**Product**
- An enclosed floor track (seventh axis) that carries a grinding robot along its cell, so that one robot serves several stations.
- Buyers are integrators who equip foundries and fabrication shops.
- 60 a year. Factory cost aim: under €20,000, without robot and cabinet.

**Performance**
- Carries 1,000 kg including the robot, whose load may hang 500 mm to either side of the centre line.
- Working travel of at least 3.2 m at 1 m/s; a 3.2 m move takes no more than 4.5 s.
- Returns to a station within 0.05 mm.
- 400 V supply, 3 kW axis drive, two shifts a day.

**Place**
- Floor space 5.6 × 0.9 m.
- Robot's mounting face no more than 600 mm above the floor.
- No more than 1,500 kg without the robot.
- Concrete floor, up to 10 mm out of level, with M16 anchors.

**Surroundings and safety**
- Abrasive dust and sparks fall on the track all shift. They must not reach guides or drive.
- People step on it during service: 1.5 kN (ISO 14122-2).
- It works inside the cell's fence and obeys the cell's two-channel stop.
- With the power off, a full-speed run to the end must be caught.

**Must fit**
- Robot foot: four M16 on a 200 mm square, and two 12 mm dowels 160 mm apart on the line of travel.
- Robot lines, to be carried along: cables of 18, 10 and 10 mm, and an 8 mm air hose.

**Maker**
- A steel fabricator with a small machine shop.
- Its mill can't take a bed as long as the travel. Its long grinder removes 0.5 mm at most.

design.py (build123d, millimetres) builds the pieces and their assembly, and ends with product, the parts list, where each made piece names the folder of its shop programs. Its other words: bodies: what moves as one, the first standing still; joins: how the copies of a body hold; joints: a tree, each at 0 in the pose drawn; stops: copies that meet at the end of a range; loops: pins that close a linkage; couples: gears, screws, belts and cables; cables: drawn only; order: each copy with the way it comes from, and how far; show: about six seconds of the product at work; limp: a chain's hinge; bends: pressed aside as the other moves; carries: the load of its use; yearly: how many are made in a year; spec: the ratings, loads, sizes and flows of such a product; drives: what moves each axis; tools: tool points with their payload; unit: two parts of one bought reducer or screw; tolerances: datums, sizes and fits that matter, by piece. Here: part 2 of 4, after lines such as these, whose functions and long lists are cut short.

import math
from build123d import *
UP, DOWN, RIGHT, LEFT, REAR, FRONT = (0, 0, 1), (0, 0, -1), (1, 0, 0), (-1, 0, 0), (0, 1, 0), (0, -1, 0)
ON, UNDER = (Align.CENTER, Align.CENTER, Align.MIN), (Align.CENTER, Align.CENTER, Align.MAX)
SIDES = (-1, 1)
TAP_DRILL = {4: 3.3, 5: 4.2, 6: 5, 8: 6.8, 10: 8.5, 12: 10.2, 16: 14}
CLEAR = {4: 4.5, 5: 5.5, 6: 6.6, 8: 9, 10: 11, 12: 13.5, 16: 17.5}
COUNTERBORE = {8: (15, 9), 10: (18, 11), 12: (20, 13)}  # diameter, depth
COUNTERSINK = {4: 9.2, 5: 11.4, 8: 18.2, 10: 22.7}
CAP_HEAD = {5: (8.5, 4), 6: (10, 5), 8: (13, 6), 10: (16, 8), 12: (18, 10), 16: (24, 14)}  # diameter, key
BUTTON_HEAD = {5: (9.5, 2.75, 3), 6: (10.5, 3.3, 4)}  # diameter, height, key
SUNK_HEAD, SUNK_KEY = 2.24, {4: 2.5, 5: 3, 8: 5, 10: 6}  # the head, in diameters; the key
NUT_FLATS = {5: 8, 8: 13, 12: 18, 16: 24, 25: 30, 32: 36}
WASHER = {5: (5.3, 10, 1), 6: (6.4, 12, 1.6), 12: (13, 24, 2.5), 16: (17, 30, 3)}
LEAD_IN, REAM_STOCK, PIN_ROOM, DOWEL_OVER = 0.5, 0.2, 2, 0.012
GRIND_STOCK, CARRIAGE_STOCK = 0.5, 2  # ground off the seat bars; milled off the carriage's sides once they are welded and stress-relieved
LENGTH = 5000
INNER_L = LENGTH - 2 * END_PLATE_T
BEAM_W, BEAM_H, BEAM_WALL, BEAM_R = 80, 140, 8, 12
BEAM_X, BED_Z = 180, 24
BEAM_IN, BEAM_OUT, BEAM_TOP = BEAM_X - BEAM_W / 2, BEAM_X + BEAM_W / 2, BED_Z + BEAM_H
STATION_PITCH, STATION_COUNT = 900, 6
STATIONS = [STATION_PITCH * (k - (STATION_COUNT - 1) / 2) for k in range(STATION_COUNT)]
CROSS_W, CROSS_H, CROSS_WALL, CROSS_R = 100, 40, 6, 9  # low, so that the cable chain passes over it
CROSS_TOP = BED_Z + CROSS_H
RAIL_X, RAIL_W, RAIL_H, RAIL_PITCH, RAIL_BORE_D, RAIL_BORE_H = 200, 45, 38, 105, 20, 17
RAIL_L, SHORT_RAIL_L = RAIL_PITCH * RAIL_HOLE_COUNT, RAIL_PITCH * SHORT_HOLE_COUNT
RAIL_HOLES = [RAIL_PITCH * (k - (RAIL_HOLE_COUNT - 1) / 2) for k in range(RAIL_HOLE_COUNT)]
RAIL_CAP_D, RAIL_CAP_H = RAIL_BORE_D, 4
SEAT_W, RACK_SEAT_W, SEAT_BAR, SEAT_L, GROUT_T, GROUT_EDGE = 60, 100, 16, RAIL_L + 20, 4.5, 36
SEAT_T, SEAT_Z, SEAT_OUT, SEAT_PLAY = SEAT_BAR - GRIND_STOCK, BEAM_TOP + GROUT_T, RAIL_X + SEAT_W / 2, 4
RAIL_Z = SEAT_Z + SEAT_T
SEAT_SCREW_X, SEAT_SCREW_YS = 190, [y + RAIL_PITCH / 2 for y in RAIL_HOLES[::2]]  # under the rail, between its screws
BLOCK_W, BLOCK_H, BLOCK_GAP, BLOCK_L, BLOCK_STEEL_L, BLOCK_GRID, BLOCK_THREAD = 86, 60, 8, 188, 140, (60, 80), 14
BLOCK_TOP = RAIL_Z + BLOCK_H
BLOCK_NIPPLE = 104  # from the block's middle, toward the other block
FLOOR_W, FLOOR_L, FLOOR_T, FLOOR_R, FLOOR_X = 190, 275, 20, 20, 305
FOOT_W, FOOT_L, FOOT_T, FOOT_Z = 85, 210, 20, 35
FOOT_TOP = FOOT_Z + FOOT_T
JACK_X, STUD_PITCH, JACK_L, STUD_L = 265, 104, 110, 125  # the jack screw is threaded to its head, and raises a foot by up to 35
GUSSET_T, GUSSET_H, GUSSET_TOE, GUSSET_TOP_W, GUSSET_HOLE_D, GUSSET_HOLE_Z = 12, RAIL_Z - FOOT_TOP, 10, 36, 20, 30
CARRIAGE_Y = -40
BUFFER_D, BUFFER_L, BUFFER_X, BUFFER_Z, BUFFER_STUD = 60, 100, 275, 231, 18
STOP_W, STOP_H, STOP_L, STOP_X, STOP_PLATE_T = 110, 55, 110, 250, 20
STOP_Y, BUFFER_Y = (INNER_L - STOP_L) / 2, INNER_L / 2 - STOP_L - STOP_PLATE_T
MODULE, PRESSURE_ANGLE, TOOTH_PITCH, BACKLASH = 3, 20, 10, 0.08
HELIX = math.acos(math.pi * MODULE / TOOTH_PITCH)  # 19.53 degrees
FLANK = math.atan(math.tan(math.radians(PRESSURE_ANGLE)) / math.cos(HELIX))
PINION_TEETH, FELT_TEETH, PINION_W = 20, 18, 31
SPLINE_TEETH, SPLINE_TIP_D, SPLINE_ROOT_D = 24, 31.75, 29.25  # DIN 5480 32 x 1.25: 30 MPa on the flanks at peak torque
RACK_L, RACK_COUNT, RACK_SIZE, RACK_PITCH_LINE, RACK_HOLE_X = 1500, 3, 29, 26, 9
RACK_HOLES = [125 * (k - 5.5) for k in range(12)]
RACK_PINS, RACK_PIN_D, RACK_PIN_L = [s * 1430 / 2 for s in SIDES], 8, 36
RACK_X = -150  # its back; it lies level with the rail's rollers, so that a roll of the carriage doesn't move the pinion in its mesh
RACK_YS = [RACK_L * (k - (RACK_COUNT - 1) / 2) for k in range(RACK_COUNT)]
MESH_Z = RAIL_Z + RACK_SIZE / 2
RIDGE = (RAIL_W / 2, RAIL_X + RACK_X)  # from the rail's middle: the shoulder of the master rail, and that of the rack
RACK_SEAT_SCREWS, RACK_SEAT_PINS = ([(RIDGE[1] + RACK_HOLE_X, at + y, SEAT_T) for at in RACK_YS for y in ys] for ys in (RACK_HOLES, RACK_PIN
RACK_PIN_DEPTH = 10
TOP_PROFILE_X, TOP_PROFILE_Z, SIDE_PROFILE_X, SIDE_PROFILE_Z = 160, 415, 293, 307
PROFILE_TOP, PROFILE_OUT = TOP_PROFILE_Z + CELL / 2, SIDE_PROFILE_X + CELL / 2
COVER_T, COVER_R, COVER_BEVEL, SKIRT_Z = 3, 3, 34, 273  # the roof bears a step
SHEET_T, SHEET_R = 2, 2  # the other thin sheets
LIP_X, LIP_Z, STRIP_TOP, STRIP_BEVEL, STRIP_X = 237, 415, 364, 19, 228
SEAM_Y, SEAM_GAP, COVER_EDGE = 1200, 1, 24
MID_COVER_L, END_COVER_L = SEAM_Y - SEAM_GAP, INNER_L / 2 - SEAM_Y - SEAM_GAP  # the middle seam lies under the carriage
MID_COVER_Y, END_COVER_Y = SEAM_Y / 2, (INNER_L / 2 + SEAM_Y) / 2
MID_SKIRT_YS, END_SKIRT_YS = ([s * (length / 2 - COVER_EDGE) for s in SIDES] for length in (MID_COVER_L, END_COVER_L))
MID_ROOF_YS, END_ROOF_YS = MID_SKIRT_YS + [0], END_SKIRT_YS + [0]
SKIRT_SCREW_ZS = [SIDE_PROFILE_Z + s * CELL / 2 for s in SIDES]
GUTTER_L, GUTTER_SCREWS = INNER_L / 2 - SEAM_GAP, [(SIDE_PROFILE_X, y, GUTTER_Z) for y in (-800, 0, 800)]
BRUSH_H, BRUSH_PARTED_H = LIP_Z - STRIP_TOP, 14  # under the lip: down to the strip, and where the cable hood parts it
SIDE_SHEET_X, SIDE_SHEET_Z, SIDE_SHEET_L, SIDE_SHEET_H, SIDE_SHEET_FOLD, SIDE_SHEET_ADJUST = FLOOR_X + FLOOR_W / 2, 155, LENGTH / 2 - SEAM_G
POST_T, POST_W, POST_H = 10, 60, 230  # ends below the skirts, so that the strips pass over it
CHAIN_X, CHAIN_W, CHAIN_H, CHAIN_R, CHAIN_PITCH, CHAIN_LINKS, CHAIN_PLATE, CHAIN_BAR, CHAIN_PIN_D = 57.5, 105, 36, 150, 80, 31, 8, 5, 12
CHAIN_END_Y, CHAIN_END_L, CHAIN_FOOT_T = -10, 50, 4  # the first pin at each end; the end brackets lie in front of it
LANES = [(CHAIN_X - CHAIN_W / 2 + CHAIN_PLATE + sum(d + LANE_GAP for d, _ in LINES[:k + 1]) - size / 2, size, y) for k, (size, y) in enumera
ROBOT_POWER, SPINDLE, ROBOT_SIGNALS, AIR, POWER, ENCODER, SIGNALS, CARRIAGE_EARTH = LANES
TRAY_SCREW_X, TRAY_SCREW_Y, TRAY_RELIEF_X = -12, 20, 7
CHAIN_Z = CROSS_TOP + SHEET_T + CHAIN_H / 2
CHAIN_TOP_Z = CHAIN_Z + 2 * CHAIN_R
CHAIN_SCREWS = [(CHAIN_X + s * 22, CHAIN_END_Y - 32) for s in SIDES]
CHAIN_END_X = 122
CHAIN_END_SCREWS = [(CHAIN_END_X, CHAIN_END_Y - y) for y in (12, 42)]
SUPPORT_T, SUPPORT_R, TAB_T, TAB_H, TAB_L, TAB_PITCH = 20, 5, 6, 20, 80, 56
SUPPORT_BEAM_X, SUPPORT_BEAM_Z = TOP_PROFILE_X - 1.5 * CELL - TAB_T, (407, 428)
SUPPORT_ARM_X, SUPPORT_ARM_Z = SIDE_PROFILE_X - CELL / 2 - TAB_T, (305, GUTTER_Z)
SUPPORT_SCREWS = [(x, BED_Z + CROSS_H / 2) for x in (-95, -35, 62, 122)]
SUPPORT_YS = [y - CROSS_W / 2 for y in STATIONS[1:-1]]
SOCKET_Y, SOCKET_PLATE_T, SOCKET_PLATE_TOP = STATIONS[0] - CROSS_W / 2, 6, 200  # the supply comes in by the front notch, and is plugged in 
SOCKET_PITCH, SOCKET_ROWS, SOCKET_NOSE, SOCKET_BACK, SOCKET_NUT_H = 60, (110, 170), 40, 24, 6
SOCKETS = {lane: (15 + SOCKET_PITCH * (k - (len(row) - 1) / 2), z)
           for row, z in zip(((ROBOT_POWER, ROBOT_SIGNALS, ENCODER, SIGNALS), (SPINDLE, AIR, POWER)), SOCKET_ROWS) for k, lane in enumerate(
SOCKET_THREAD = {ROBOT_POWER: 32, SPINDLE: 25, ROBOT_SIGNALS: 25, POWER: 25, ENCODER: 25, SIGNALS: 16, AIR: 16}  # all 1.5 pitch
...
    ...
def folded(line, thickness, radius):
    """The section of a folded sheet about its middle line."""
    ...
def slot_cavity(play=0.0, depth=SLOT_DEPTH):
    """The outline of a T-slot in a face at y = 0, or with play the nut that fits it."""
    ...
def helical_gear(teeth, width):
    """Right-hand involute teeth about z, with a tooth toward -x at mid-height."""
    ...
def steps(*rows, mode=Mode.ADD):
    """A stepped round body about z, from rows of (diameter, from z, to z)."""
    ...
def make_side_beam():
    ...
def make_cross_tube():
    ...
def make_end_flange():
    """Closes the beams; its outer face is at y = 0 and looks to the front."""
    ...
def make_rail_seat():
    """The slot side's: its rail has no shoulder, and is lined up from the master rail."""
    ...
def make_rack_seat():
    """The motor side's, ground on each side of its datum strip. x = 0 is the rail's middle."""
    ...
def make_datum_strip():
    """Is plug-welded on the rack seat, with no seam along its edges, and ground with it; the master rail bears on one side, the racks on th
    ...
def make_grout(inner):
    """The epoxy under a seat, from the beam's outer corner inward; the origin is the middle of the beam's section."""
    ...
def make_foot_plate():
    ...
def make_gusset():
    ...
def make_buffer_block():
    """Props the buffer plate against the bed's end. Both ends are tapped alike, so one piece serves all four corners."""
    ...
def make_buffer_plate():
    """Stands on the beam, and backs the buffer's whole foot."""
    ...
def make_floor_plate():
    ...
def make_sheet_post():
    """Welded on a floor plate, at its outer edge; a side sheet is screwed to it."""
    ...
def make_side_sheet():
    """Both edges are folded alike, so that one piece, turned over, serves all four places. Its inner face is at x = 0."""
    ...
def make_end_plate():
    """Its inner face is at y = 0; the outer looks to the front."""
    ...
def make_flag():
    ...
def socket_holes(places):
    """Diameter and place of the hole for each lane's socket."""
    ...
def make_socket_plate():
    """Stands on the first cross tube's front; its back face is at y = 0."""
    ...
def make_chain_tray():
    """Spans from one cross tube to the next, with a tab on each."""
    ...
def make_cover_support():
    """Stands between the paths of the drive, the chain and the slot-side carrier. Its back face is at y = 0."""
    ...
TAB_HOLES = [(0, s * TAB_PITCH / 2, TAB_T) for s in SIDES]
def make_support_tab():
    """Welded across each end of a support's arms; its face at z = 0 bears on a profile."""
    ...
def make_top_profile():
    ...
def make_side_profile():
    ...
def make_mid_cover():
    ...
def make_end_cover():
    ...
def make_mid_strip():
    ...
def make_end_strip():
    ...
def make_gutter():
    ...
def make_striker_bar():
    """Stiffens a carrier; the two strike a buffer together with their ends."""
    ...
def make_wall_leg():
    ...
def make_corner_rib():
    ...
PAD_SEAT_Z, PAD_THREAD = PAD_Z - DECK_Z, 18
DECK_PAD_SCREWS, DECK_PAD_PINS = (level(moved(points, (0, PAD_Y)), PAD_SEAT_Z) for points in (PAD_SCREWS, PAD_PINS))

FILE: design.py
DECK_THREADS = [(6, 14, UP, level(moved(STAND_SCREWS, (STAND_X, PUMP_AT[1])), DECK_T)),  # blind: size, depth, the way that its face looks, places
                (5, 12, UP, level(DISTRIBUTOR_SCREWS, DECK_T)), (4, 10, UP, level(moved(LID_SCREWS, LID_AT), DECK_T)),
                (6, 12, DOWN, level(BRACKET_SCREWS + [DECK_EARTH], 0)), (5, 12, DOWN, level(moved(DUCT_SCREWS, (DUCT_X, DUCT_Y)), 0))]


def deck_outline():
    with BuildSketch() as outline:
        RectangleRounded(DECK_W, DECK_L, DECK_R)
        with Locations(WINDOW_AT):
            RectangleRounded(WINDOW_W, WINDOW_L, WINDOW_R, mode=Mode.SUBTRACT)
        for at, d in (((0, PAD_Y), PAD_HOLE), (LID_AT, LID_HOLE)):
            with Locations(at):
                Circle(d / 2, mode=Mode.SUBTRACT)
    return outline.sketch


def make_deck():
    """The plate stays as rolled, but for a rebate on each wall and the pad's seat."""
    with BuildPart() as deck:
        extrude(deck_outline(), amount=DECK_T)
        with GridLocations(DECK_W / 2 + REBATE_X, 0, 2, 1):
            Box(DECK_W / 2 - REBATE_X, DECK_L, CARRIAGE_STOCK, align=ON, mode=Mode.SUBTRACT)
        with BuildSketch(Plane.XY.offset(PAD_SEAT_Z)):
            with Locations((0, PAD_Y)):
                RectangleRounded(PAD_SEAT_W, PAD_SEAT_W, PAD_SEAT_R)
        extrude(amount=CARRIAGE_STOCK, mode=Mode.SUBTRACT)
        with Locations(*level(DECK_SCREWS, DECK_T)):
            CounterBoreHole(CLEAR[12] / 2, COUNTERBORE[12][0] / 2, COUNTERBORE[12][1])
        with Locations(*level(DECK_PINS, DECK_T)):
            Hole(WALL_PIN_D / 2)
            lead_in(WALL_PIN_D)
        for d, points in ((OIL_HOLE_D, DECK_OIL_HOLES), (PUMP_LEAD_HOLE_D, [PUMP_LEAD_HOLE])):
            with Locations(*points):
                Hole(d / 2)
        for size, depth, way, points in DECK_THREADS:
            with Locations(*facing(way, points)):
                tapped_hole(size, depth)
        with Locations(*DECK_PAD_SCREWS):
            Hole(TAP_DRILL[10] / 2)
            Hole(10 / 2, PAD_THREAD)
        with Locations(*DECK_PAD_PINS):  # drilled and reamed through the pad, which is screwed on for it and stays with its deck
            pin_hole(PAD_PIN_D, PAD_PIN_DEPTH)
    return deck.part


def make_robot_pad():
    with BuildPart() as pad:
        with BuildSketch():
            RectangleRounded(PAD_W, PAD_W, PAD_R)
            Circle(PAD_HOLE / 2, mode=Mode.SUBTRACT)
        extrude(amount=PAD_T)
        with Locations(*level(PAD_SCREWS, PAD_T)):
            CounterBoreHole(CLEAR[10] / 2, COUNTERBORE[10][0] / 2, COUNTERBORE[10][1])
        with Locations(*ROBOT_BOLTS):
            Hole(16 / 2)
        for d, points in ((PAD_PIN_D, PAD_PINS), (ROBOT_PIN_D, ROBOT_PINS)):
            with Locations(*level(points, PAD_T)):
                Hole(d / 2)
                lead_in(d)
    return pad.part


def make_round_lid():
    """Closes a spare cable way; the thread in its middle takes a lifting screw."""
    with BuildPart() as lid:
        steps((LID_D, 0, LID_T), (LID_SPIGOT_D, -LID_SPIGOT_H, 0))
        chamfer(lid.edges().group_by(Axis.Z)[-1] + lid.edges().group_by(Axis.Z)[0], LID_EDGE)
        Hole(6 / 2)
        with Locations(*level(LID_SCREWS, LID_T)):
            CounterSinkHole(CLEAR[4] / 2, COUNTERSINK[4] / 2, LID_T, 90)
    return lid.part


FELT_SCREW = (FELT_X - REDUCER_X, FELT_Y)


def make_reducer_plate():
    """Is clamped under the drive carrier, and slides in its slots to set the mesh."""
    w, end = REDUCER_W / 2, REDUCER_PLATE_L / 2
    with BuildPart() as plate:
        with BuildSketch() as outline:
            Polygon((TAIL_X, -end), (EAR_X, -end), (EAR_X, -w), (w, -w), (w, w), (EAR_X, w), (EAR_X, end), (TAIL_X, end), align=None)
            fillet(outline.vertices(), 5)
        extrude(amount=REDUCER_PLATE_T)
        with Locations((0, 0, REDUCER_PLATE_T)):
            Hole(REDUCER_PILOT / 2)
            lead_in(REDUCER_PILOT)
        for size, points in ((8, REDUCER_SCREWS + [FELT_SCREW]), (12, CLAMP_SCREWS)):
            with Locations(*points):
                Hole(size / 2)
    return plate.part


def make_push_block():
    with BuildPart() as block:
        Box(PUSH_W, PUSH_L, PUSH_W, align=UNDER)
        with Locations(*[(0, s * PUSH_PITCH / 2) for s in SIDES]):
            Hole(6 / 2)
        with Locations(*facing(RIGHT, [(0, 0, -PUSH_W / 2)])):
            Hole(8 / 2)
    return block.part


def ring(outside, bore, height, edge=0.0):
    with BuildPart() as part:
        Cylinder(outside / 2, height, align=ON)
        if edge:
            chamfer(part.edges().filter_by(GeomType.CIRCLE).sort_by(Axis.Z)[-1], edge)
        Hole(bore / 2)
    return part.part


def make_pinion_washer():
    return ring(*PINION_WASHER, LEAD_IN)


BRACKET_HOLES = [(CLEAR[6], level(BRACKET_SCREWS, DECK_Z)), (CLEAR[5], level(CHAIN_END_SCREWS + HOOD_SCREWS + RELIEF_SCREWS, BRACKET_TOP)),
                 *[(d, level([at], DECK_Z)) for d, at in socket_holes(BULKHEADS)]]


def make_chain_bracket():
    """Hangs under the deck, and reaches through the slot to the chain."""
    with BuildPart() as bracket:
        extrude(Pos(Y=BRACKET_YS[0]) * Plane.XZ.location * folded(BRACKET_LINE, BRACKET_T, BRACKET_R), amount=BRACKET_YS[1] - BRACKET_YS[0], dir=REAR)
        for d, points in BRACKET_HOLES:
            with Locations(*points):
                Hole(d / 2, BRACKET_T)
    return bracket.part


def make_cable_duct():
    with BuildPart() as duct:
        extrude(Plane.YZ * folded(DUCT_LINE, SHEET_T, SHEET_R), amount=DUCT_L / 2, both=True)
        with Locations(*DUCT_SCREWS):
            Hole(CLEAR[5] / 2)
    return duct.part


def make_cable_hood():
    """Covers the lines where they cross the slot; its ramps lift the brush over them."""
    with BuildPart() as hood:
        extrude(Pos(X=HOOD_XS[0]) * Plane.YZ.location * folded(HOOD_LINE, SHEET_T, SHEET_R), amount=HOOD_XS[1] - HOOD_XS[0], dir=RIGHT)
        with Locations(*level(HOOD_SCREWS, BRACKET_TOP)):
            Hole(CLEAR[5] / 2)
    return hood.part


STAND_SIDE_LINE = [(x, s * (STAND_W - BRACKET_T) / 2) for x, s in ((-STAND_SIDE, -1), (0, -1), (0, 1), (-STAND_SIDE, 1))]
STAND_FOOT_LINE = [(0, STAND_H), (0, BRACKET_T / 2), (STAND_FOOT, BRACKET_T / 2)]
STAND_HOLES = [(0, y, PUMP_Z - DECK_TOP + z) for y, z in PUMP_SCREWS]


def make_lubricator_stand():
    with BuildPart() as stand:
        extrude(Pos(Z=STAND_RELIEF) * folded(STAND_SIDE_LINE, BRACKET_T, BRACKET_R), amount=STAND_H - STAND_RELIEF, dir=UP)
        extrude(Plane.XZ * folded(STAND_FOOT_LINE, BRACKET_T, BRACKET_R), amount=STAND_FOOT_W / 2, both=True)
        with Locations(*facing(UP, level(STAND_SCREWS, 0)), *facing(RIGHT, STAND_HOLES)):
            Hole(CLEAR[6] / 2)
    return stand.part


def make_sensor_bracket():
    with BuildPart() as bracket:
        section = Pos(Y=SENSOR_BRACKET_YS[0]) * Plane.XZ.location * folded(SENSOR_BRACKET_LINE, BRACKET_T, BRACKET_R)
        extrude(section, amount=SENSOR_BRACKET_YS[1] - SENSOR_BRACKET_YS[0], dir=REAR)
        with Locations(*level(SENSOR_BRACKET_SCREWS, CARRIER_TOP)):
            Hole(CLEAR[6] / 2)
        with Locations(*facing(RIGHT, [(SENSOR_WEB_X, y, z) for y, z in SENSORS])):
            Hole(M12_HOLE / 2)
        with Locations(*facing(RIGHT, LEAD_CLIPS)):
            Hole(CLEAR[5] / 2)
    return bracket.part


# ======== Bought: guides, rack and stops

def rail_outline(play=0.0):
    """The rail's section, with the waist between its four roller tracks."""
    w = RAIL_W / 2 + play
    half = [(w, 0), (w, 12), (w - 6, 18), (w - 6, 23), (w, 29 - play), (w, 33 + play), (w - 5, RAIL_H + play)]
    return half + [(-x, z) for x, z in half[::-1]]


def make_rail(length):
    with BuildPart() as rail:
        with BuildSketch(Plane.XZ):
            Polygon(*rail_outline(), align=None)
        extrude(amount=length / 2, both=True)
        with Locations((0, 0, RAIL_H)), GridLocations(0, RAIL_PITCH, 1, length // RAIL_PITCH):
            CounterBoreHole(14 / 2, RAIL_BORE_D / 2, RAIL_BORE_H, RAIL_H)
    return rail.part


def make_rail_cap():
    with BuildPart() as cap:
        Cylinder(RAIL_CAP_D / 2, RAIL_CAP_H, align=UNDER)
    return cap.part


def make_guide_block():
    """With end caps and double wipers; its elbow nipple is at the rear."""
    with BuildPart() as block:
        with Locations((0, 0, BLOCK_GAP)):
            Box(BLOCK_W, BLOCK_STEEL_L, BLOCK_H - BLOCK_GAP, align=ON)
            Box(BLOCK_W - 2, BLOCK_L, BLOCK_H - BLOCK_GAP - 1, align=ON)
        with Locations((0, BLOCK_NIPPLE - 4, BLOCK_H - 13)):
            Box(10, 18, 10, align=ON)
        with BuildSketch(Plane.XZ):
            Polygon(*rail_outline(0.04), align=None)
        extrude(amount=BLOCK_L / 2, both=True, mode=Mode.SUBTRACT)
        with Locations((0, 0, BLOCK_H)), GridLocations(*BLOCK_GRID, 2, 2):
            Hole(10 / 2, BLOCK_THREAD)
    return block.part


def make_rack():
    """Its back is at x = 0, and a gap lies at each end at mid-height."""
    lean, slope = RACK_SIZE * math.tan(HELIX), math.tan(FLANK)
    root, tip = RACK_PITCH_LINE - 1.25 * MODULE, RACK_SIZE + 1
    gap = [(x, s * (TOOTH_PITCH / 4 + (x - RACK_PITCH_LINE) * slope)) for x, s in ((root, -1), (tip, -1), (tip, 1), (root, 1))]
    with BuildPart() as rack:
        Box(RACK_SIZE, RACK_L, RACK_SIZE, align=(Align.MIN, Align.CENTER, Align.MIN))
        with BuildSketch():
            with Locations(*[(0, lean / 2 + TOOTH_PITCH * k - RACK_L / 2) for k in range(RACK_L // TOOTH_PITCH + 1)]):
                Polygon(*gap, align=None)
        extrude(amount=math.hypot(lean, RACK_SIZE), dir=Vector(0, -lean, RACK_SIZE).normalized(), mode=Mode.SUBTRACT)
        with Locations(*[(RACK_HOLE_X, y, RACK_SIZE) for y in RACK_HOLES]):
            CounterBoreHole(10 / 2, COUNTERBORE[8][0] / 2, COUNTERBORE[8][1])
        with Locations(*[(RACK_HOLE_X, y) for y in RACK_PINS]):
            Hole(RACK_PIN_D / 2)
    return rack.part


def spline_section(play=0.0):
    # Its flanks are drawn straight
    pitch, root, tip = 360 / SPLINE_TEETH, SPLINE_ROOT_D / 2 + play, SPLINE_TIP_D / 2 + play
    with BuildSketch() as section:
        Polygon(*[Vector(r, 0).rotate(Axis.Z, pitch * (k + share)) for k in range(SPLINE_TEETH) for r, share in ((root, -0.4), (tip, -0.15), (tip, 0.15), (root, 0.4))], align=None)
    return section.sketch


def make_pinion():
    with BuildPart() as pinion:
        add(helical_gear(PINION_TEETH, PINION_W))
        extrude(spline_section(0.01), amount=PINION_W, both=True, mode=Mode.SUBTRACT)
    return pinion.part


def make_felt_gear():
    with BuildPart() as gear:
        add(helical_gear(FELT_TEETH, FELT_W))
        Hole(12.1 / 2)
    return gear.part


def make_felt_axle():
    with BuildPart() as axle:
        steps((20, -FELT_W / 2 - 4, -FELT_W / 2 - 0.2), (12, -FELT_W / 2 - 0.2, FELT_W / 2 + 0.2), (24, FELT_W / 2 + 0.2, FELT_TOP), (8, FELT_TOP, FELT_TOP + 12))
        with Locations(*facing(FRONT, [(0, 0, FELT_TOP - 7)])):
            Cylinder(4, FELT_PORT, align=ON)
    return axle.part


def make_buffer():
    with BuildPart() as buffer:
        Cylinder(BUFFER_D / 2, BUFFER_L, align=ON)
        fillet(buffer.edges().sort_by(Axis.Z)[-1], 6)
        with Locations((0, 0, BUFFER_L / 3), (0, 0, 2 * BUFFER_L / 3)):
            Torus(BUFFER_D / 2 + 1, 2.5, mode=Mode.SUBTRACT)
        Cylinder(12 / 2, BUFFER_STUD, align=UNDER)
    return buffer.part


def make_brush(length, parted=None):
    """Its rubber back is pushed onto a cover's lip, and grips it. parted: the span where the chain bracket bends its bristles aside."""
    with BuildPart() as brush:
        with BuildSketch(Plane.XZ):
            with Locations((0, 3.5)):
                Rectangle(COVER_T + 3, 13)
            Rectangle(3, BRUSH_H, align=(Align.CENTER, Align.MAX))
            Rectangle(COVER_T - 0.2, 10, align=(Align.CENTER, Align.MIN), mode=Mode.SUBTRACT)
        extrude(amount=length / 2, both=True)
        if parted:  # the bent bristles are left out
            with Locations((0, sum(parted) / 2, -BRUSH_PARTED_H)):
                Box(3, parted[1] - parted[0] + 10, BRUSH_H, align=UNDER, mode=Mode.SUBTRACT)
    return brush.part


def lying_z(floor, d):
    """The height of the axis of a line that lies on a floor."""
    return floor + d / 2 + 0.5


def chain_pins(carriage_y):
    """Where the chain's pins lie, as (y, z), from the fixed end round the loop to the carriage."""
    def spot(length, loop):
        angle = min(max((length - loop) / CHAIN_R, 0), math.pi)
        straight = min(length, loop) - max(length - loop - math.pi * CHAIN_R, 0)
        return Vector(CHAIN_END_Y + straight + CHAIN_R * math.sin(angle), CHAIN_Z + CHAIN_R * (1 - math.cos(angle)))

    loop = (carriage_y + CHAIN_LINKS * CHAIN_PITCH - math.pi * CHAIN_R) / 2  # the length of the lower run
    for _ in range(4):
        pins, length = [spot(0, loop)], 0
        for _ in range(CHAIN_LINKS):
            length += CHAIN_PITCH
            for _ in range(4):  # in the loop a link is a chord
                length += CHAIN_PITCH - (spot(length, loop) - pins[-1]).length
            pins.append(spot(length, loop))
        loop += (CHAIN_END_Y + carriage_y - pins[-1].X) / 2
    return pins


def link_angles(carriage_y):
    pins = chain_pins(carriage_y)
    return [abs(math.degrees(math.atan2((b - a).Y, (b - a).X))) for a, b in zip(pins, pins[1:])]


def chain_cheeks(pin_y, root_y, outer):
    """Two side plates from a pin's place to a root: the outer ones have the holes, the inner ones the pins."""
    half, x = CHAIN_PLATE / 2 - 0.1, CHAIN_W / 2
    for s in SIDES:
        with BuildSketch(Plane.YZ.offset(s * (x if outer else x - CHAIN_PLATE))) as cheek:
            with Locations(((pin_y + root_y) / 2, 0)):
                Rectangle(abs(root_y - pin_y), CHAIN_H)
            with Locations((pin_y, 0)):
                Circle(CHAIN_H / 2)
                if outer:
                    Circle(CHAIN_PIN_D / 2 + 0.05, mode=Mode.SUBTRACT)
        yield extrude(cheek.sketch, amount=half, dir=(-s if outer else s, 0, 0))
        if not outer:
            yield Pos(s * (x - CHAIN_PLATE / 2), pin_y, 0) * Cylinder(CHAIN_PIN_D / 2, CHAIN_PLATE, rotation=(0, 90, 0))


def make_chain_link():
    # Its lugs, which stop it at straight and at the loop's radius, are left out
    cheeks = [*chain_cheeks(0, CHAIN_PITCH / 2, True), *chain_cheeks(CHAIN_PITCH, CHAIN_PITCH / 2, False)]
    with BuildPart() as link:
        with Locations((0, CHAIN_PITCH / 2, 0)):
            Box(CHAIN_W, 18, CHAIN_H)
            Box(CHAIN_W - 2 * CHAIN_PLATE, 18, CHAIN_H - 2 * CHAIN_BAR, mode=Mode.SUBTRACT)
        add(cheeks)
    return link.part


def make_chain_end(moving):
    """An end bracket about its pin, with a clamp for the lines. The fixed one has a foot, the moving one a flange toward the slot."""
    cheeks = list(chain_cheeks(0, -CHAIN_END_L, moving))
    with BuildPart() as end:
        with BuildSketch(Plane.XZ.offset(CHAIN_END_L)):
            Rectangle(CHAIN_W, CHAIN_H)
            for x, d, _ in LANES:
                with Locations((x - CHAIN_X, 0)):
                    Circle(d / 2, mode=Mode.SUBTRACT)
        extrude(amount=-CHAIN_PLATE)
        if moving:
            with Locations((CHAIN_W / 2, -CHAIN_END_L, BRACKET_TOP - CHAIN_TOP_Z)):
                Box(CHAIN_END_X + 8 - CHAIN_X - CHAIN_W / 2, CHAIN_END_L - 4, CHAIN_FOOT_T, align=Align.MIN)
        else:
            with Locations((0, -CHAIN_END_L, -CHAIN_H / 2)):
                Box(CHAIN_W, CHAIN_END_L - CHAIN_H / 2 - 4, CHAIN_FOOT_T, align=(Align.CENTER, Align.MIN, Align.MIN))
        with Locations(*moved(CHAIN_END_SCREWS if moving else CHAIN_SCREWS, (-CHAIN_X, -CHAIN_END_Y))):
            Hole(CLEAR[5] / 2)
        add(cheeks)
    return end.part


# ======== Bought: servo motor (z = 0 at its flange)

def make_motor_housing():
    with BuildPart() as housing:
        with BuildSketch():
            RectangleRounded(MOTOR_W, MOTOR_W, 6)
        extrude(amount=MOTOR_BODY_H)
        with BuildSketch(Plane.XY.offset(MOTOR_FLANGE_T)):
            with GridLocations(MOTOR_W, MOTOR_W, 2, 2):
                RectangleRounded(48, 48, 9)
        extrude(amount=MOTOR_BODY_H, mode=Mode.SUBTRACT)
        steps((MOTOR_PILOT - PILOT_PLAY, -6, 0))
        for y in PLUG_YS:  # angled M23 receptacles
            with Locations((PLUG_X - 4, y, PLUG_Z)):
                Box(32, 25, 25, align=ON)
            with Locations((PLUG_X, y, PLUG_Z)):
                Cylinder(PLUG_THREAD / 2, PLUG_NOSE, align=UNDER)
        steps((47, -6, 0), (62, 0, 16), (56, 16, 20), (112, 20, 126), (42, 126, 131), (47, 131, MOTOR_BODY_H), mode=Mode.SUBTRACT)
        with Locations(*MOTOR_SCREWS):
            Hole(CLEAR[8] / 2)
    return housing.part


def make_motor_cap():
    with BuildPart() as cap:
        Box(*MOTOR_CAP, align=ON)
        fillet(cap.edges().filter_by(Axis.Z) + cap.edges().group_by(Axis.Z)[-1], 3)
        with BuildSketch():
            RectangleRounded(MOTOR_CAP[0] - 8, MOTOR_CAP[1] - 8, 20)
        extrude(amount=MOTOR_CAP[2] - 4, mode=Mode.SUBTRACT)
        with Locations(*MOTOR_SCREWS):
            Hole(7.5)  # lets a driver reach the flange screws
    return cap.part


def make_lip_seal(bore, shaft):
    """A radial shaft seal (DIN 3760), drawn free: its lip is smaller than the shaft."""
    outer, lip = bore / 2 + 0.1, shaft / 2 - 0.9
    with BuildPart() as seal:
        with BuildSketch(Plane.XZ):
            Polygon((outer, 0), (outer, 5), (outer - 1.5, 5), (outer - 1.5, 1.5), (lip + 3.5, 1.5), (lip + 3.5, 4.5), (lip + 1.5, 4.5), (lip, 3.5), (lip + 1.5, 0), align=None)
        revolve(axis=Axis.Z)
    return seal.part


def make_motor_stator():
    with BuildPart() as stator:
        steps((102, 22, 35), (112, 35, 111), (102, 111, 124))
        steps((72, 22, 35), (66, 35, 111), (72, 111, 124), mode=Mode.SUBTRACT)
    return stator.part


def make_motor_rotor():
    with BuildPart() as rotor:
        steps((MOTOR_SHAFT_D, -MOTOR_SHAFT_L, -6), (29.96, -6, 16.1), (36, 16.1, 35), (64.6, 35, 111), (26, 111, 130.9), (19.96, 130.9, 190), (9.96, 190, 212))
        steps((70, 174, 179))  # brake disc
        chamfer(rotor.edges().sort_by(Axis.Z)[0], LEAD_IN)
    return rotor.part


def make_motor_brake():
    with BuildPart() as brake:
        steps((86, 0, 42))
        steps((22, 0, 42), (74, 28.7, 34.3), mode=Mode.SUBTRACT)
    return brake.part


def make_motor_encoder():
    with BuildPart() as encoder:
        steps((58, 0, 38))
        steps((22, 0, 4), (10, 4, 26), mode=Mode.SUBTRACT)
    return encoder.part


def make_motor_plug():
    with BuildPart() as plug:
        steps((27, -18, 0), (22, -40, -18), (17, -PLUG_L, -40))
        Hole(PLUG_THREAD / 2, PLUG_NOSE + 2)
    return plug.part


# ======== Bought: angle reducer, a bevel pair and a planetary stage (z = 0 at its flange); its gears are drawn at their pitch faces

PLANET_ORBIT = (PLANET_D + SUN_D) / 2
SHAFT_SHOULDER_Z = MESH_Z + PINION_W / 2 - BLOCK_TOP
SHAFT_END_Z, NOSE_Z = SHAFT_SHOULDER_Z - PINION_W + SHAFT_END_PLAY, SHAFT_SHOULDER_Z + 4.5
OUTPUT_BEARING_ZS, SUN_BEARING_Z, INPUT_BEARING_Y = (NOSE_Z + 6, 4), INPUT_Z + BEVEL_R + 3, BEVEL_R + 4
INPUT = Plane((0, 0, INPUT_Z), x_dir=LEFT, z_dir=FRONT).location  # along the motor's axis, from the pinion's


def make_reducer_housing():
    with BuildPart() as housing:
        with BuildSketch():
            RectangleRounded(REDUCER_W, REDUCER_W, 8)
        extrude(amount=REDUCER_FLANGE_T)
        steps((72, NOSE_Z, -14), (REDUCER_PILOT - PILOT_PLAY, -14, 0), (REDUCER_D, REDUCER_FLANGE_T, REDUCER_H))
        with BuildSketch(Plane(INPUT).offset(INPUT_L)):
            RectangleRounded(MOTOR_W, MOTOR_W, 6)
            with Locations(*MOTOR_SCREWS):
                Circle(8 / 2, mode=Mode.SUBTRACT)
        extrude(amount=-ADAPTER_T)
        with Locations(INPUT):
            steps((76, 0, INPUT_L - ADAPTER_T))
            steps((62, 0, INPUT_BEARING_Y + 24), (56, 0, INPUT_L), (MOTOR_PILOT, INPUT_L - 6.5, INPUT_L), mode=Mode.SUBTRACT)
        steps((55, NOSE_Z, OUTPUT_BEARING_ZS[0]), (62, OUTPUT_BEARING_ZS[0], GEAR_Z[0] - 8), (2 * PLANET_D + SUN_D + 0.4, GEAR_Z[0] - 8, GEAR_Z[1] + 7),
              (2 * INPUT_BEARING_Y, GEAR_Z[1] + 7, SUN_BEARING_Z), (52, SUN_BEARING_Z, SUN_BEARING_Z + 21), mode=Mode.SUBTRACT)
        with Locations(*REDUCER_SCREWS):
            Hole(CLEAR[8] / 2, REDUCER_FLANGE_T)
        with Locations(HUB_SCREW):
            Cylinder(6, REDUCER_H, align=ON, mode=Mode.SUBTRACT)  # for the key of the clamping hub
    return housing.part


def bevel_gear():
    """About z, with its cone's apex at the origin."""
    with Locations((0, 0, BEVEL_R - 11)):
        Cone(BEVEL_R - 11.2, BEVEL_R - 0.2, 11, align=ON)


def make_reducer_input():
    """The bevel pinion, with the slit hub that is clamped on the motor's shaft."""
    hub, end = INPUT_BEARING_Y + 24.1, INPUT_L - 10
    with BuildPart() as shaft:
        with Locations(INPUT):
            bevel_gear()
            steps((36, BEVEL_R, INPUT_BEARING_Y - 0.1), (29.96, BEVEL_R, hub), (46, hub, end))
            steps((MOTOR_SHAFT_D, INPUT_L - MOTOR_SHAFT_L - 2, end), mode=Mode.SUBTRACT)
        with Locations((0, -end, INPUT_Z)):
            Box(46 / 2, 30, 1.5, align=(Align.MIN, Align.MIN, Align.CENTER), mode=Mode.SUBTRACT)
        with Locations(HUB_SCREW):
            Cylinder(5.5, 46 / 2, align=ON, mode=Mode.SUBTRACT)
            Hole(CLEAR[6] / 2, HUB_SCREW[2] - INPUT_Z)
            Hole(6 / 2, 46 / 2)
    return shaft.part


def make_reducer_sun():
    """The bevel wheel, with the sun gear at the foot of its shaft."""
    with BuildPart() as shaft:
        with Locations((0, 0, INPUT_Z)):
            bevel_gear()
        steps((SUN_D - 0.4, GEAR_Z[0], GEAR_Z[1] + 1), (16, GEAR_Z[1] + 1, INPUT_Z + BEVEL_R), (31, INPUT_Z + BEVEL_R, SUN_BEARING_Z - 0.1),
              (24.96, INPUT_Z + BEVEL_R, SUN_BEARING_Z + 20))
    return shaft.part


def make_reducer_output():
    """The planet carrier with its pins and its splined output shaft."""
    with BuildPart() as carrier:
        steps((39.96, SHAFT_SHOULDER_Z, GEAR_Z[0] - 7), (84, GEAR_Z[0] - 7, GEAR_Z[0] - 1), (84, GEAR_Z[1] + 1, GEAR_Z[1] + 5))
        steps((20, GEAR_Z[1], GEAR_Z[1] + 5), mode=Mode.SUBTRACT)
        with Locations((0, 0, GEAR_Z[0] - 1)), PolarLocations(PLANET_ORBIT, 3):
            Cylinder(8, GEAR_Z[1] - GEAR_Z[0] + 2, align=ON)
        extrude(Pos(Z=SHAFT_END_Z) * spline_section(), amount=SHAFT_SHOULDER_Z - SHAFT_END_Z, dir=UP)
        with Locations(*facing(DOWN, [(0, 0, SHAFT_END_Z)])):
            tapped_hole(10, 24)
    return carrier.part


def make_planet():
    return ring(PLANET_D, 16, GEAR_Z[1] - GEAR_Z[0])


# ======== Bought: electrics and oil

def make_socket(thread):
    """A sealed bulkhead coupling; its collar bears on z = 0 from behind, and the line comes into the gland of its backshell."""
    nose, collar = thread - 2, thread + 6
    with BuildPart() as socket:
        steps((collar, -4, 0), (thread + 1, -14, -4), (thread, 0, 16), (nose, 16, SOCKET_NOSE))
        with BuildSketch(Plane.XY.offset(-14)):
            RegularPolygon((thread - 3) / 2, 6, major_radius=False)
        extrude(amount=14 - SOCKET_BACK)
        steps((nose - 4, SOCKET_NOSE - 12, SOCKET_NOSE), mode=Mode.SUBTRACT)
        with Locations((nose / 2 - 2, 0, SOCKET_NOSE - 12)):
            Box(2, 2, 10, align=ON)  # keying rib
    return socket.part


def make_earth_lug():
    with BuildPart() as lug:
        Cylinder(LOCK_WASHER[0] / 2, LUG_T, align=ON)
        Box(LUG_L, 4, LUG_T, align=(Align.MIN, Align.CENTER, Align.MIN))
        with Locations(*facing(RIGHT, [(LUG_L, 0, 2.5)])):
            Cylinder(2.6, 10, align=UNDER)
        Hole(LOCK_WASHER[1] / 2)
    return lug.part


def make_clip(d):
    """Holds a line that runs along x over a face at z = 0; its screw is at the origin."""
    reach, r = d / 2 + CLIP_OFFSET, d / 2 + CLIP_WALL
    with BuildPart() as clip:
        with BuildSketch(Plane.YZ):
            with Locations((-reach, 0)):
                Rectangle(reach + CLIP_TAB, CLIP_TAB_T, align=Align.MIN)
            with Locations((-reach, r)):
                Circle(r)
                Circle(d / 2, mode=Mode.SUBTRACT)
        extrude(amount=CLIP_W / 2, both=True)
        Hole(CLEAR[5] / 2)
    return clip.part

def make_strain_relief():
    with BuildPart() as comb:
        with Locations((RELIEF_X, sum(HOOD_YS) / 2, BRACKET_TOP)):
            Box(RELIEF_W, HOOD_YS[1] - HOOD_YS[0], RELIEF_H, align=ON)
            Box(RELIEF_W, HOOD_YS[1] - HOOD_YS[0] + 2 * RELIEF_EAR, SHEET_T, align=ON)
        for _, d, y in LANES:
            with Locations(*facing(RIGHT, [(RELIEF_X, y, lying_z(BRACKET_TOP, d))])):
                Hole(d / 2)
        with Locations(*level(RELIEF_SCREWS, BRACKET_TOP)):
            Hole(CLEAR[5] / 2)
    return comb.part


def make_sensor():
    """Its sensing face is at z = 0, its plug behind."""
    with BuildPart() as sensor:
        steps((12, -SENSOR_L, 0), (10, -SENSOR_L - 20, -SENSOR_L))
    return sensor.part


def make_sensor_box():
    with BuildPart() as box:
        Box(*BOX_SIZE, align=ON)
        fillet(box.edges().filter_by(Axis.Z), 4)
        with Locations(*[(0, y, BOX_SIZE[2]) for y in BOX_PORT_YS]):
            Cylinder(7.5, BOX_PLUG_H, align=ON)
        with Locations(*facing(FRONT, [(0, -BOX_SIZE[1] / 2, BOX_SIZE[2] / 2)])):
            Cylinder(8, BOX_GLAND_L, align=ON)
        with GridLocations(0, BOX_SCREW_PITCH, 1, 2):
            Hole(CLEAR[5] / 2)
    return box.part


def make_lubricator_lid():
    """Carries the tank, the pump and the fittings, and hangs on the stand by its flange; z = 0 is its top."""
    with BuildPart() as lid:
        with BuildSketch():
            RectangleRounded(PUMP_W, PUMP_W, 8)
            Rectangle(PUMP_REACH, STAND_FOOT_W, align=(Align.MIN, Align.CENTER))
            with Locations(PUMP_PLUG):
                SlotCenterToCenter(16, 18, rotation=90)
            Circle(12, mode=Mode.SUBTRACT)
        extrude(amount=-PUMP_LID_T)
        with Locations((PUMP_REACH, 0, 0)):
            Box(PUMP_LID_T, STAND_FOOT_W, STAND_H + DECK_TOP - PUMP_Z, align=(Align.MAX, Align.CENTER, Align.MIN))
        with Locations((*PUMP_PLUG, -PUMP_LID_T)):
            Cylinder(5, PUMP_PLUG_L, align=UNDER)  # M8 plug
        with Locations(*facing(RIGHT, [(PUMP_REACH, y, z) for y, z in PUMP_SCREWS])):
            Hole(6 / 2, PUMP_LID_T)
    return lid.part


def make_lubricator_tank():
    with BuildPart() as tank:
        with BuildSketch(Plane.XY.offset(-PUMP_LID_T)):
            RectangleRounded(PUMP_W - 2, PUMP_W - 2, 10)
        extrude(amount=-PUMP_TANK_H, taper=1)
        fillet(tank.edges().group_by(Axis.Z)[0], 5)
        with BuildSketch(Plane.XY.offset(-PUMP_LID_T)):
            RectangleRounded(PUMP_W - 8, PUMP_W - 8, 8)
        extrude(amount=4 - PUMP_TANK_H, taper=1, mode=Mode.SUBTRACT)
        with BuildSketch(Plane.XZ.offset(PUMP_W / 2)):
            with Locations((0, -80)):
                RectangleRounded(78, 92, 4)  # the field for the level scale
        extrude(amount=-3.5)
    return tank.part


def make_lubricator_cap():
    with BuildPart() as cap:
        Box(*PUMP_CAP, align=ON)
        fillet(cap.edges().filter_by(Axis.Z) + cap.edges().group_by(Axis.Z)[-1], 3)
        Box(PUMP_CAP[0] - 8, PUMP_CAP[1] - 8, PUMP_CAP[2] - 4, align=ON, mode=Mode.SUBTRACT)
        with Locations(*facing(REAR, [(0, PUMP_CAP[1] / 2, 62)])):
            Hole(10, 3)  # spare cable entry
        with Locations((0, 0, PUMP_CAP[2])):
            Hole(6, 1.5)
    return cap.part


def make_lubricator_pump():
    # The motor on the lid, and the gear pump low in the tank
    with BuildPart() as pump:
        steps((64, 0, 85), (24, -95, 0), (48, -125, -95))
    return pump.part


def make_fitting(d, height):
    """A filler cap, a gauge or an outlet union on its hexagon."""
    with BuildPart() as fitting:
        with BuildSketch():
            RegularPolygon(7, 6)
        extrude(amount=height / 2)
        steps((d, height / 2, height))
        chamfer(fitting.edges().sort_by(Axis.Z)[-1], 1)
    return fitting.part


def make_distributor():
    length, width, height = DISTRIBUTOR_SIZE
    with BuildPart() as block:
        Box(*DISTRIBUTOR_SIZE, align=ON)
        ports = (facing(REAR, [(x, width / 2, height / 2) for x in OUTLET_XS]) + facing(FRONT, [(OUTLET_XS[0], -width / 2, height / 2)])
                 + facing(LEFT, [(-length / 2, 0, height / 2)]))
        with BuildSketch(*[Plane(port) for port in ports]):
            RegularPolygon(5.5, 6)
        extrude(amount=10)
        with Locations(*[(x, 0, height) for x in OUTLET_XS]):
            Cylinder(5, 3, align=ON)
        with GridLocations(DISTRIBUTOR_SCREW_PITCH, 0, 2, 1):
            Hole(CLEAR[5] / 2)
    return block.part


# ======== Bought: fasteners

def screw(profile, key, top, depth):
    """A screw turned from its half outline, with a hexagon socket."""
    with BuildPart() as part:
        with BuildSketch(Plane.XZ):
            Polygon(*profile, align=None)
        revolve(axis=Axis.Z)
        with BuildSketch(Plane.XY.offset(top)):
            RegularPolygon(key / 2, 6, major_radius=False)
        extrude(amount=-depth, mode=Mode.SUBTRACT)
    return part.part


def shank(size, length):
    return [(0, -length), (size / 2 - 0.5, -length), (size / 2, 0.5 - length)]


def make_cap_screw(size, length):
    d, key = CAP_HEAD[size]
    return screw(shank(size, length) + [(size / 2, 0), (d / 2, 0), (d / 2, 0.9 * size), (0.44 * d, size), (0, size)], key, size, 0.55 * size)


def make_button_screw(size, length):
    d, h, key = BUTTON_HEAD[size]
    return screw(shank(size, length) + [(size / 2, 0), (d / 2, 0), (d / 2, 0.15 * h), (0.42 * d, 0.6 * h), (0.25 * d, h), (0, h)], key, h, 0.65 * h)


def sunk_depth(size):
    """How far a countersunk head lies under the face."""
    return (COUNTERSINK[size] - SUNK_HEAD * size) / 2


def make_sunk_screw(size, length):
    return screw(shank(size, length) + [(size / 2, (1 - SUNK_HEAD) * size / 2), (SUNK_HEAD * size / 2, 0), (0, 0)], SUNK_KEY[size], 0, 0.44 * size)


def make_hex_screw(size, length, head):
    with BuildPart() as part:
        with BuildSketch(Plane.XZ):
            Polygon(*shank(size, length), (size / 2, 0), (0, 0), align=None)
        revolve(axis=Axis.Z)
        with BuildSketch():
            RegularPolygon(NUT_FLATS[size] / 2, 6, major_radius=False)
        extrude(amount=head)
    return part.part


def make_set_screw(size, length):
    return screw(shank(size, length) + [(size / 2, 0), (0, 0)], size / 2, 0, size / 2)


def make_rod(d, length, align):
    with BuildPart() as rod:
        Cylinder(d / 2, length, align=align)
        chamfer(rod.edges().filter_by(GeomType.CIRCLE), 0.6)
    return rod.part


def make_pulling_pin(d, length):
    """An m6 dowel with a thread in its top, by which it is drawn."""
    with BuildPart() as pin:
        add(make_rod(d + DOWEL_OVER, length, ON))
        with Locations((0, 0, length)):
            Hole(0.3 * d, d)
    return pin.part


def make_nut(size, height):
    with BuildPart() as nut:
        with BuildSketch():
            RegularPolygon(NUT_FLATS[size] / 2, 6, major_radius=False)
            Circle(size / 2, mode=Mode.SUBTRACT)
        extrude(amount=height)
    return nut.part


def make_lock_nut():
    """M5, with a nylon insert."""
    with BuildPart() as nut:
        add(make_nut(5, 4.7))
        steps((7.5, 4.7, 6.2))
        Hole(5 / 2)
    return nut.part


def make_washer(size):
    bore, outside, thickness = WASHER[size]
    return ring(outside, bore, thickness)


def make_slot_nut():
    """z = 0 is the profile's face; the slot runs along y."""
    with BuildPart() as nut:
        with BuildSketch(Plane.XZ):
            Polygon(*slot_cavity(0.2, 7), align=None)
        extrude(amount=10, both=True)
        Hole(6 / 2)
    return nut.part


# ======== Where the copies go

CARRIAGE = Pos(Y=CARRIAGE_Y)
REDUCER = CARRIAGE * Pos(REDUCER_X, 0, BLOCK_TOP)
MOTOR = REDUCER * INPUT * Pos(Z=INPUT_L)
PUMP = CARRIAGE * Pos(*PUMP_AT, PUMP_Z)
FLIP = Rot(180, 0, 0)
BY_SIDE = [Rot(Z=180), Rot(Z=0)]  # motor side, slot side
BEAM_PLACES = [Pos(s * BEAM_X, 0, BED_Z + BEAM_H / 2) * Rot(Z=90 + s * 90) for s in SIDES]
ENDS = [turn * Pos(Y=-INNER_L / 2) for turn in BY_SIDE[::-1]]  # front, rear
FEET = [Pos(Y=y) * turn for turn in BY_SIDE for y in STATIONS]
STUDS = [foot * Pos(JACK_X, s * STUD_PITCH / 2) for foot in FEET for s in SIDES]
SIDE_SHEETS = [turn * Pos(SIDE_SHEET_X, e * LENGTH / 4, SIDE_SHEET_Z) * Rot(X=90 - e * 90) for turn in BY_SIDE for e in SIDES]
SIDE_SHEET_SCREWS = [foot * place for foot in FEET for place in facing(RIGHT, [(SIDE_SHEET_X + SHEET_T, 0, SIDE_SHEET_Z)])]
CORNERS = [(s, e) for s in SIDES for e in SIDES]
NUT_H, THIN_NUT_H = 14.8, 8
ROOF_YS, SKIRT_YS = ([e * at + y for at, ys in zip((MID_COVER_Y, END_COVER_Y), patterns) for e in SIDES for y in ys] for patterns in ((MID_ROOF_YS, END_ROOF_YS),
    (MID_SKIRT_YS, END_SKIRT_YS)))
COVER_SLOTS = (facing(UP, [(s * TOP_PROFILE_X, y, PROFILE_TOP) for s in SIDES for y in ROOF_YS])
               + [place for s in SIDES for place in facing((s, 0, 0), [(s * PROFILE_OUT, y, z) for y in SKIRT_YS for z in SKIRT_SCREW_ZS])])
GUTTER_SLOTS = facing(UP, [(x, e * INNER_L / 4 + y, z) for e in SIDES for x, y, z in GUTTER_SCREWS])
TABS = [Pos(Y=y - SUPPORT_T / 2) * place * Rot(Z=90) for way, x, z in (
    (RIGHT, -SUPPORT_BEAM_X - TAB_T, TOP_PROFILE_Z), (LEFT, SUPPORT_BEAM_X + TAB_T, TOP_PROFILE_Z), (LEFT, SUPPORT_ARM_X + TAB_T, SKIRT_SCREW_ZS[1]))
    for place in facing(way, [(x, 0, z)]) for y in SUPPORT_YS]
TAB_SLOTS = [tab * Pos(Y=y) * Rot(Z=-90) for tab in TABS for _, y, _ in TAB_HOLES]
EARTHED_YS = [e * y for y in (MID_COVER_Y, END_COVER_Y) for e in SIDES]
EARTHED_AT = [(TOP_PROFILE_X, y, PROFILE_TOP) for y in EARTHED_YS] + [(PROFILE_OUT, y, SKIRT_SCREW_ZS[1]) for y in SKIRT_YS if abs(y) > DECK_L and (abs(y) < SEAM_Y or abs(y) > 2 * SEAM_Y)]
EARTHED_SLOTS = [place for place in COVER_SLOTS if any((place.position - Vector(at)).length < 1 for at in EARTHED_AT)]  # one screw of each cover and strip


def on_carriage(points, z, way=UP):
    return [CARRIAGE * place for place in facing(way, level(points, z))]


def on_sheet(slot):
    """The outside of the cover or strip that lies on a slot."""
    return slot * Pos(Z=SHEET_T if slot.z_axis.direction == Vector(RIGHT) else COVER_T)


EARTHS = [facing(FRONT, upright(EARTH_SCREWS[:1], SOCKET_Y - SOCKET_PLATE_T))[0] * Rot(Z=-90), facing(REAR, upright(EARTH_SCREWS[1:], SOCKET_Y))[0] * Rot(Z=-90),
          on_carriage([DECK_EARTH], DECK_Z, DOWN)[0] * Rot(Z=90)]
COUPLINGS = ([(lane, facing(FRONT, upright([at], SOCKET_Y))[0], SOCKET_PLATE_T) for lane, at in SOCKETS.items()]
             + [(lane, on_carriage([at], DECK_Z - BRACKET_T)[0] * Rot(Z=90), BRACKET_T) for lane, at in BULKHEADS.items()])  # lane, place, thickness of the panel
COUPLING_LANES = {"Robot socket": [ROBOT_POWER], "M23 socket": [SPINDLE, ROBOT_SIGNALS, POWER, ENCODER], "M12 socket": [SIGNALS], "Air coupler": [AIR]}
COUPLING_PLACES, COUPLING_NUTS = ({name: [place * Pos(Z=panel * nut) for lane, place, panel in COUPLINGS if lane in lanes] for name, lanes in COUPLING_LANES.items()} for nut in (0, 1))
CHAIN_PINS, LINK_ANGLES = chain_pins(CARRIAGE_Y), link_angles(CARRIAGE_Y)
LINKS = [Pos(CHAIN_X, pin.X, pin.Y) * Rot(X=angle) for pin, angle in zip(CHAIN_PINS, LINK_ANGLES)]
CHAIN_FEET = facing(UP, level(CHAIN_SCREWS, CROSS_TOP + SHEET_T)) + on_carriage(CHAIN_END_SCREWS, BRACKET_TOP)
CLIPS = [CARRIAGE * place * Rot(Z=90) for place in facing(RIGHT, LEAD_CLIPS)]
*KEEPER_PLACES, LINE_CLIP = [CARRIAGE * Pos(Z=CARRIER_Z) * place for place in facing(FRONT, [*KEEPERS, CARRIER_CLIP])]
PINION_END = REDUCER * Pos(Z=SHAFT_SHOULDER_Z - PINION_W) * FLIP
PUSHERS = on_carriage([(REDUCER_X + EAR_X + PUSH_SCREW_L, s * PUSH_Y) for s in SIDES], BLOCK_TOP - PUSH_W / 2, RIGHT)
LIP = Pos(LIP_X, 0, LIP_Z)


if __name__ == "__main__":
    side_beam, cross_tube, end_flange, foot_plate, gusset = make_side_beam(), make_cross_tube(), make_end_flange(), make_foot_plate(), make_gusset()
    buffer_block, buffer_plate, floor_plate, end_plate, flag = make_buffer_block(), make_buffer_plate(), make_floor_plate(), make_end_plate(), make_flag()
    chain_tray, cover_support, support_tab, chain_link = make_chain_tray(), make_cover_support(), make_support_tab(), make_chain_link()
    top_profile, side_profile, gutter, slot_nut = make_top_profile(), make_side_profile(), make_gutter(), make_slot_nut()
    mid_cover, end_cover, mid_strip, end_strip = make_mid_cover(), make_end_cover(), make_mid_strip(), make_end_strip()
    rail, short_rail, rail_cap, guide_block = make_rail(RAIL_L - SHORT_RAIL_L), make_rail(SHORT_RAIL_L), make_rail_cap(), make_guide_block()
    rack, buffer, striker_bar, wall_leg, corner_rib = make_rack(), make_buffer(), make_striker_bar(), make_wall_leg(), make_corner_rib()
    push_block, sensor, motor_plug, planet, taper_bearing = make_push_block(), make_sensor(), make_motor_plug(), make_planet(), ring(62, 40, 15)
    socket, socket_nut = ({size: make(size) for size in set(SOCKET_THREAD.values())} for make in (make_socket, lambda size: make_nut(size, SOCKET_NUT_H)))
    cap = {(size, length): make_cap_screw(size, length) for size, lengths in (
        (5, (10, 12, 25, 30)), (6, (8, 12, 16, 35)), (8, (16, 25, 30)), (10, (25, 35)), (12, (35, 40)), (16, (35,))) for length in lengths}
    button = {(size, length): make_button_screw(size, length) for size, length in ((5, 8), (5, 12), (5, 16), (6, 10))}
    sunk_4, sunk_5, sunk_8, sunk_10 = make_sunk_screw(4, 16), make_sunk_screw(5, 16), make_sunk_screw(8, 35), make_sunk_screw(10, 30)
    stud, jack_screw, push_screw = make_rod(16, STUD_L, UNDER), make_hex_screw(16, JACK_L, 10), make_set_screw(8, PUSH_SCREW_L)
    nut_16, thin_nut_16, thin_nut_12, thin_nut_8, lock_nut = make_nut(16, NUT_H), make_nut(16, THIN_NUT_H), make_nut(12, 6), make_nut(8, 4), make_lock_nut()
    washer_5, washer_12, washer_16, toothed_washer, earth_lug = make_washer(5), make_washer(12), make_washer(16), ring(*LOCK_WASHER), make_earth_lug()
    end_brush, clip, keeper_washer = make_brush(END_COVER_L), make_clip(LEAD_D), ring(*KEEPER_WASHER)
    side_sheet, sheet_post, washer_6 = make_side_sheet(), make_sheet_post(), make_washer(6)
    rack_pin, deck_pin, pad_pin = make_pulling_pin(RACK_PIN_D, RACK_PIN_L), make_pulling_pin(WALL_PIN_D, WALL_PIN_L), make_rod(PAD_PIN_D, PAD_PIN_L, ON)

    assembly = Compound(children=[
        *[place * side_beam for place in BEAM_PLACES],  # Side beam
        *[Pos(0, y, BED_Z + CROSS_H / 2) * cross_tube for y in STATIONS],  # Cross tube
        *[end * end_flange for end in ENDS],  # End flange
        *[foot * Pos(BEAM_OUT, 0, FOOT_Z) * foot_plate for foot in FEET],  # Foot plate
        *[foot * Pos(BEAM_OUT, s * (FOOT_L - GUSSET_T) / 2, FOOT_TOP) * gusset for foot in FEET for s in SIDES],  # Gusset
        *[Pos(Y=e * (BUFFER_Y + STOP_PLATE_T / 2)) * Rot(Z=90 - s * 90) * buffer_plate for s, e in CORNERS],  # Buffer plate
        *[Pos(s * STOP_X, e * STOP_Y, RAIL_Z) * Rot(Z=90 - s * 90) * buffer_block for s, e in CORNERS],  # Buffer block
        *[foot * Pos(X=FLOOR_X) * floor_plate for foot in FEET],  # Floor plate
        *[foot * Pos(SIDE_SHEET_X - POST_T / 2, 0, FLOOR_T) * sheet_post for foot in FEET],  # Sheet post
        *[place * side_sheet for place in SIDE_SHEETS],  # Side sheet
        *[place * washer_6 for place in SIDE_SHEET_SCREWS],  # Side sheet washer
        *[place * Pos(Z=WASHER[6][2]) * cap[6, 12] for place in SIDE_SHEET_SCREWS],  # Side sheet screw
        *[place * Pos(Z=STUD_L + 1) * stud for place in STUDS],  # Foot stud
        *[place * Pos(Z=FOOT_TOP) * washer_16 for place in STUDS],  # Foot washer
        *[place * Pos(Z=FOOT_TOP + WASHER[16][2]) * nut_16 for place in STUDS],  # Foot nut
        *[place * Pos(Z=FOOT_TOP + WASHER[16][2] + NUT_H) * thin_nut_16 for place in STUDS],  # Foot lock nut
        *[foot * Pos(JACK_X, 0, FLOOR_T + JACK_L) * jack_screw for foot in FEET],  # Jack screw
        *[foot * Pos(JACK_X, 0, FOOT_TOP) * thin_nut_16 for foot in FEET],  # Jack lock nut
        BEAM_PLACES[0] * make_grout(GROUT_EDGE),  # Rack seat grout-1
        BEAM_PLACES[1] * make_grout(BEAM_X - RAIL_X + SEAT_W / 2),  # Rail seat grout-1
        Pos(-RAIL_X, 0, SEAT_Z) * make_rack_seat(),  # Rack seat-1
        Pos(sum(RIDGE) / 2 - RAIL_X, 0, SEAT_Z + SEAT_BAR) * make_datum_strip(),  # Datum strip-1
        Pos(RAIL_X, 0, SEAT_Z) * Rot(Z=180) * make_rail_seat(),  # Rail seat-1
        *[Pos(s * SEAT_SCREW_X, y, RAIL_Z - sunk_depth(10)) * sunk_10 for s in SIDES for y in SEAT_SCREW_YS],  # Seat screw
        *[Pos(s * RAIL_X, SHORT_RAIL_L / 2, RAIL_Z) * rail for s in SIDES],  # Rail
        *[Pos(s * RAIL_X, (SHORT_RAIL_L - RAIL_L) / 2, RAIL_Z) * short_rail for s in SIDES],  # Short rail
        *[Pos(s * RAIL_X, y, RAIL_Z + RAIL_H - RAIL_BORE_H) * cap[12, 35] for s in SIDES for y in RAIL_HOLES],  # Rail screw
        *[Pos(s * RAIL_X, y, RAIL_Z + RAIL_H) * rail_cap for s in SIDES for y in RAIL_HOLES],  # Rail cap
        *[Pos(RACK_X, y, RAIL_Z) * rack for y in RACK_YS],  # Rack
        *[Pos(x - RAIL_X, y, RAIL_Z + RACK_SIZE - COUNTERBORE[8][1]) * cap[8, 30] for x, y, _ in RACK_SEAT_SCREWS],  # Rack screw
        *[Pos(x - RAIL_X, y, RAIL_Z - RACK_PIN_DEPTH) * rack_pin for x, y, _ in RACK_SEAT_PINS],  # Rack pin
        *[facing((0, -e, 0), [(s * BUFFER_X, e * BUFFER_Y, BUFFER_Z)])[0] * buffer for s, e in CORNERS],  # Buffer
        *[place * flag for place in facing(RIGHT, [(-BEAM_IN, y, z) for y, z in FLAGS])],  # Flag
        *[place * sunk_5 for place in facing(RIGHT, [(FLAG_T - BEAM_IN - sunk_depth(5), y, z) for y, z in FLAG_SCREWS])],  # Flag screw
        *[Pos(0, y + STATION_PITCH / 2, CROSS_TOP) * chain_tray for y in STATIONS[:-1]],  # Chain tray
        *[Pos(TRAY_SCREW_X, y + end, CROSS_TOP + SHEET_T) * button[5, 8] for y in STATIONS[:-1] for end in (TRAY_SCREW_Y, STATION_PITCH - TRAY_SCREW_Y)],  # Tray screw
        *[Pos(Y=y) * cover_support for y in SUPPORT_YS],  # Cover support
        *[place * support_tab for place in TABS],  # Support tab
        *[place * cap[8, 30] for y in SUPPORT_YS for place in facing(FRONT, upright(SUPPORT_SCREWS, y - SUPPORT_T))],  # Support screw
        Pos(Y=SOCKET_Y) * make_socket_plate(),  # Socket plate-1
        *[place * cap[8, 16] for place in facing(FRONT, upright(SUPPORT_SCREWS, SOCKET_Y - SOCKET_PLATE_T))],  # Socket plate screw
        *[place * toothed_washer for place in EARTHS],  # Earth lock washer
        *[place * Pos(Z=LOCK_WASHER[2]) * earth_lug for place in EARTHS],  # Earth lug
        *[place * Pos(Z=LOCK_WASHER[2] + LUG_T) * cap[6, 8] for place in EARTHS],  # Earth screw
        *[place * socket[32] for place in COUPLING_PLACES["Robot socket"]],  # Robot socket
        *[place * socket_nut[32] for place in COUPLING_NUTS["Robot socket"]],  # Robot socket nut
        *[place * socket[25] for place in COUPLING_PLACES["M23 socket"]],  # M23 socket
        *[place * socket_nut[25] for place in COUPLING_NUTS["M23 socket"]],  # M23 socket nut
        *[place * socket[16] for place in COUPLING_PLACES["M12 socket"]],  # M12 socket
        *[place * socket_nut[16] for place in COUPLING_NUTS["M12 socket"]],  # M12 socket nut
        *[place * socket[16] for place in COUPLING_PLACES["Air coupler"]],  # Air coupler
        *[place * socket_nut[16] for place in COUPLING_NUTS["Air coupler"]],  # Air coupler nut
        Pos(CHAIN_X, CHAIN_END_Y, CHAIN_Z) * make_chain_end(False),  # Chain foot-1
        *[place * chain_link for place in LINKS],  # Chain link
        *[place * Pos(Z=CHAIN_FOOT_T) * washer_5 for place in CHAIN_FEET],  # Chain washer
        *[place * Pos(Z=CHAIN_FOOT_T + WASHER[5][2]) * button[5, 16] for place in CHAIN_FEET],  # Chain screw
        *[place * Pos(Z=-sheet) * FLIP * lock_nut for place, sheet in zip(CHAIN_FEET, (SHEET_T, SHEET_T, BRACKET_T, BRACKET_T))],  # Chain nut
        *[Pos(s * TOP_PROFILE_X, 0, TOP_PROFILE_Z) * top_profile for s in SIDES],  # Top profile
        *[Pos(s * SIDE_PROFILE_X, 0, SIDE_PROFILE_Z) * Rot(Y=90) * side_profile for s in SIDES],  # Side profile
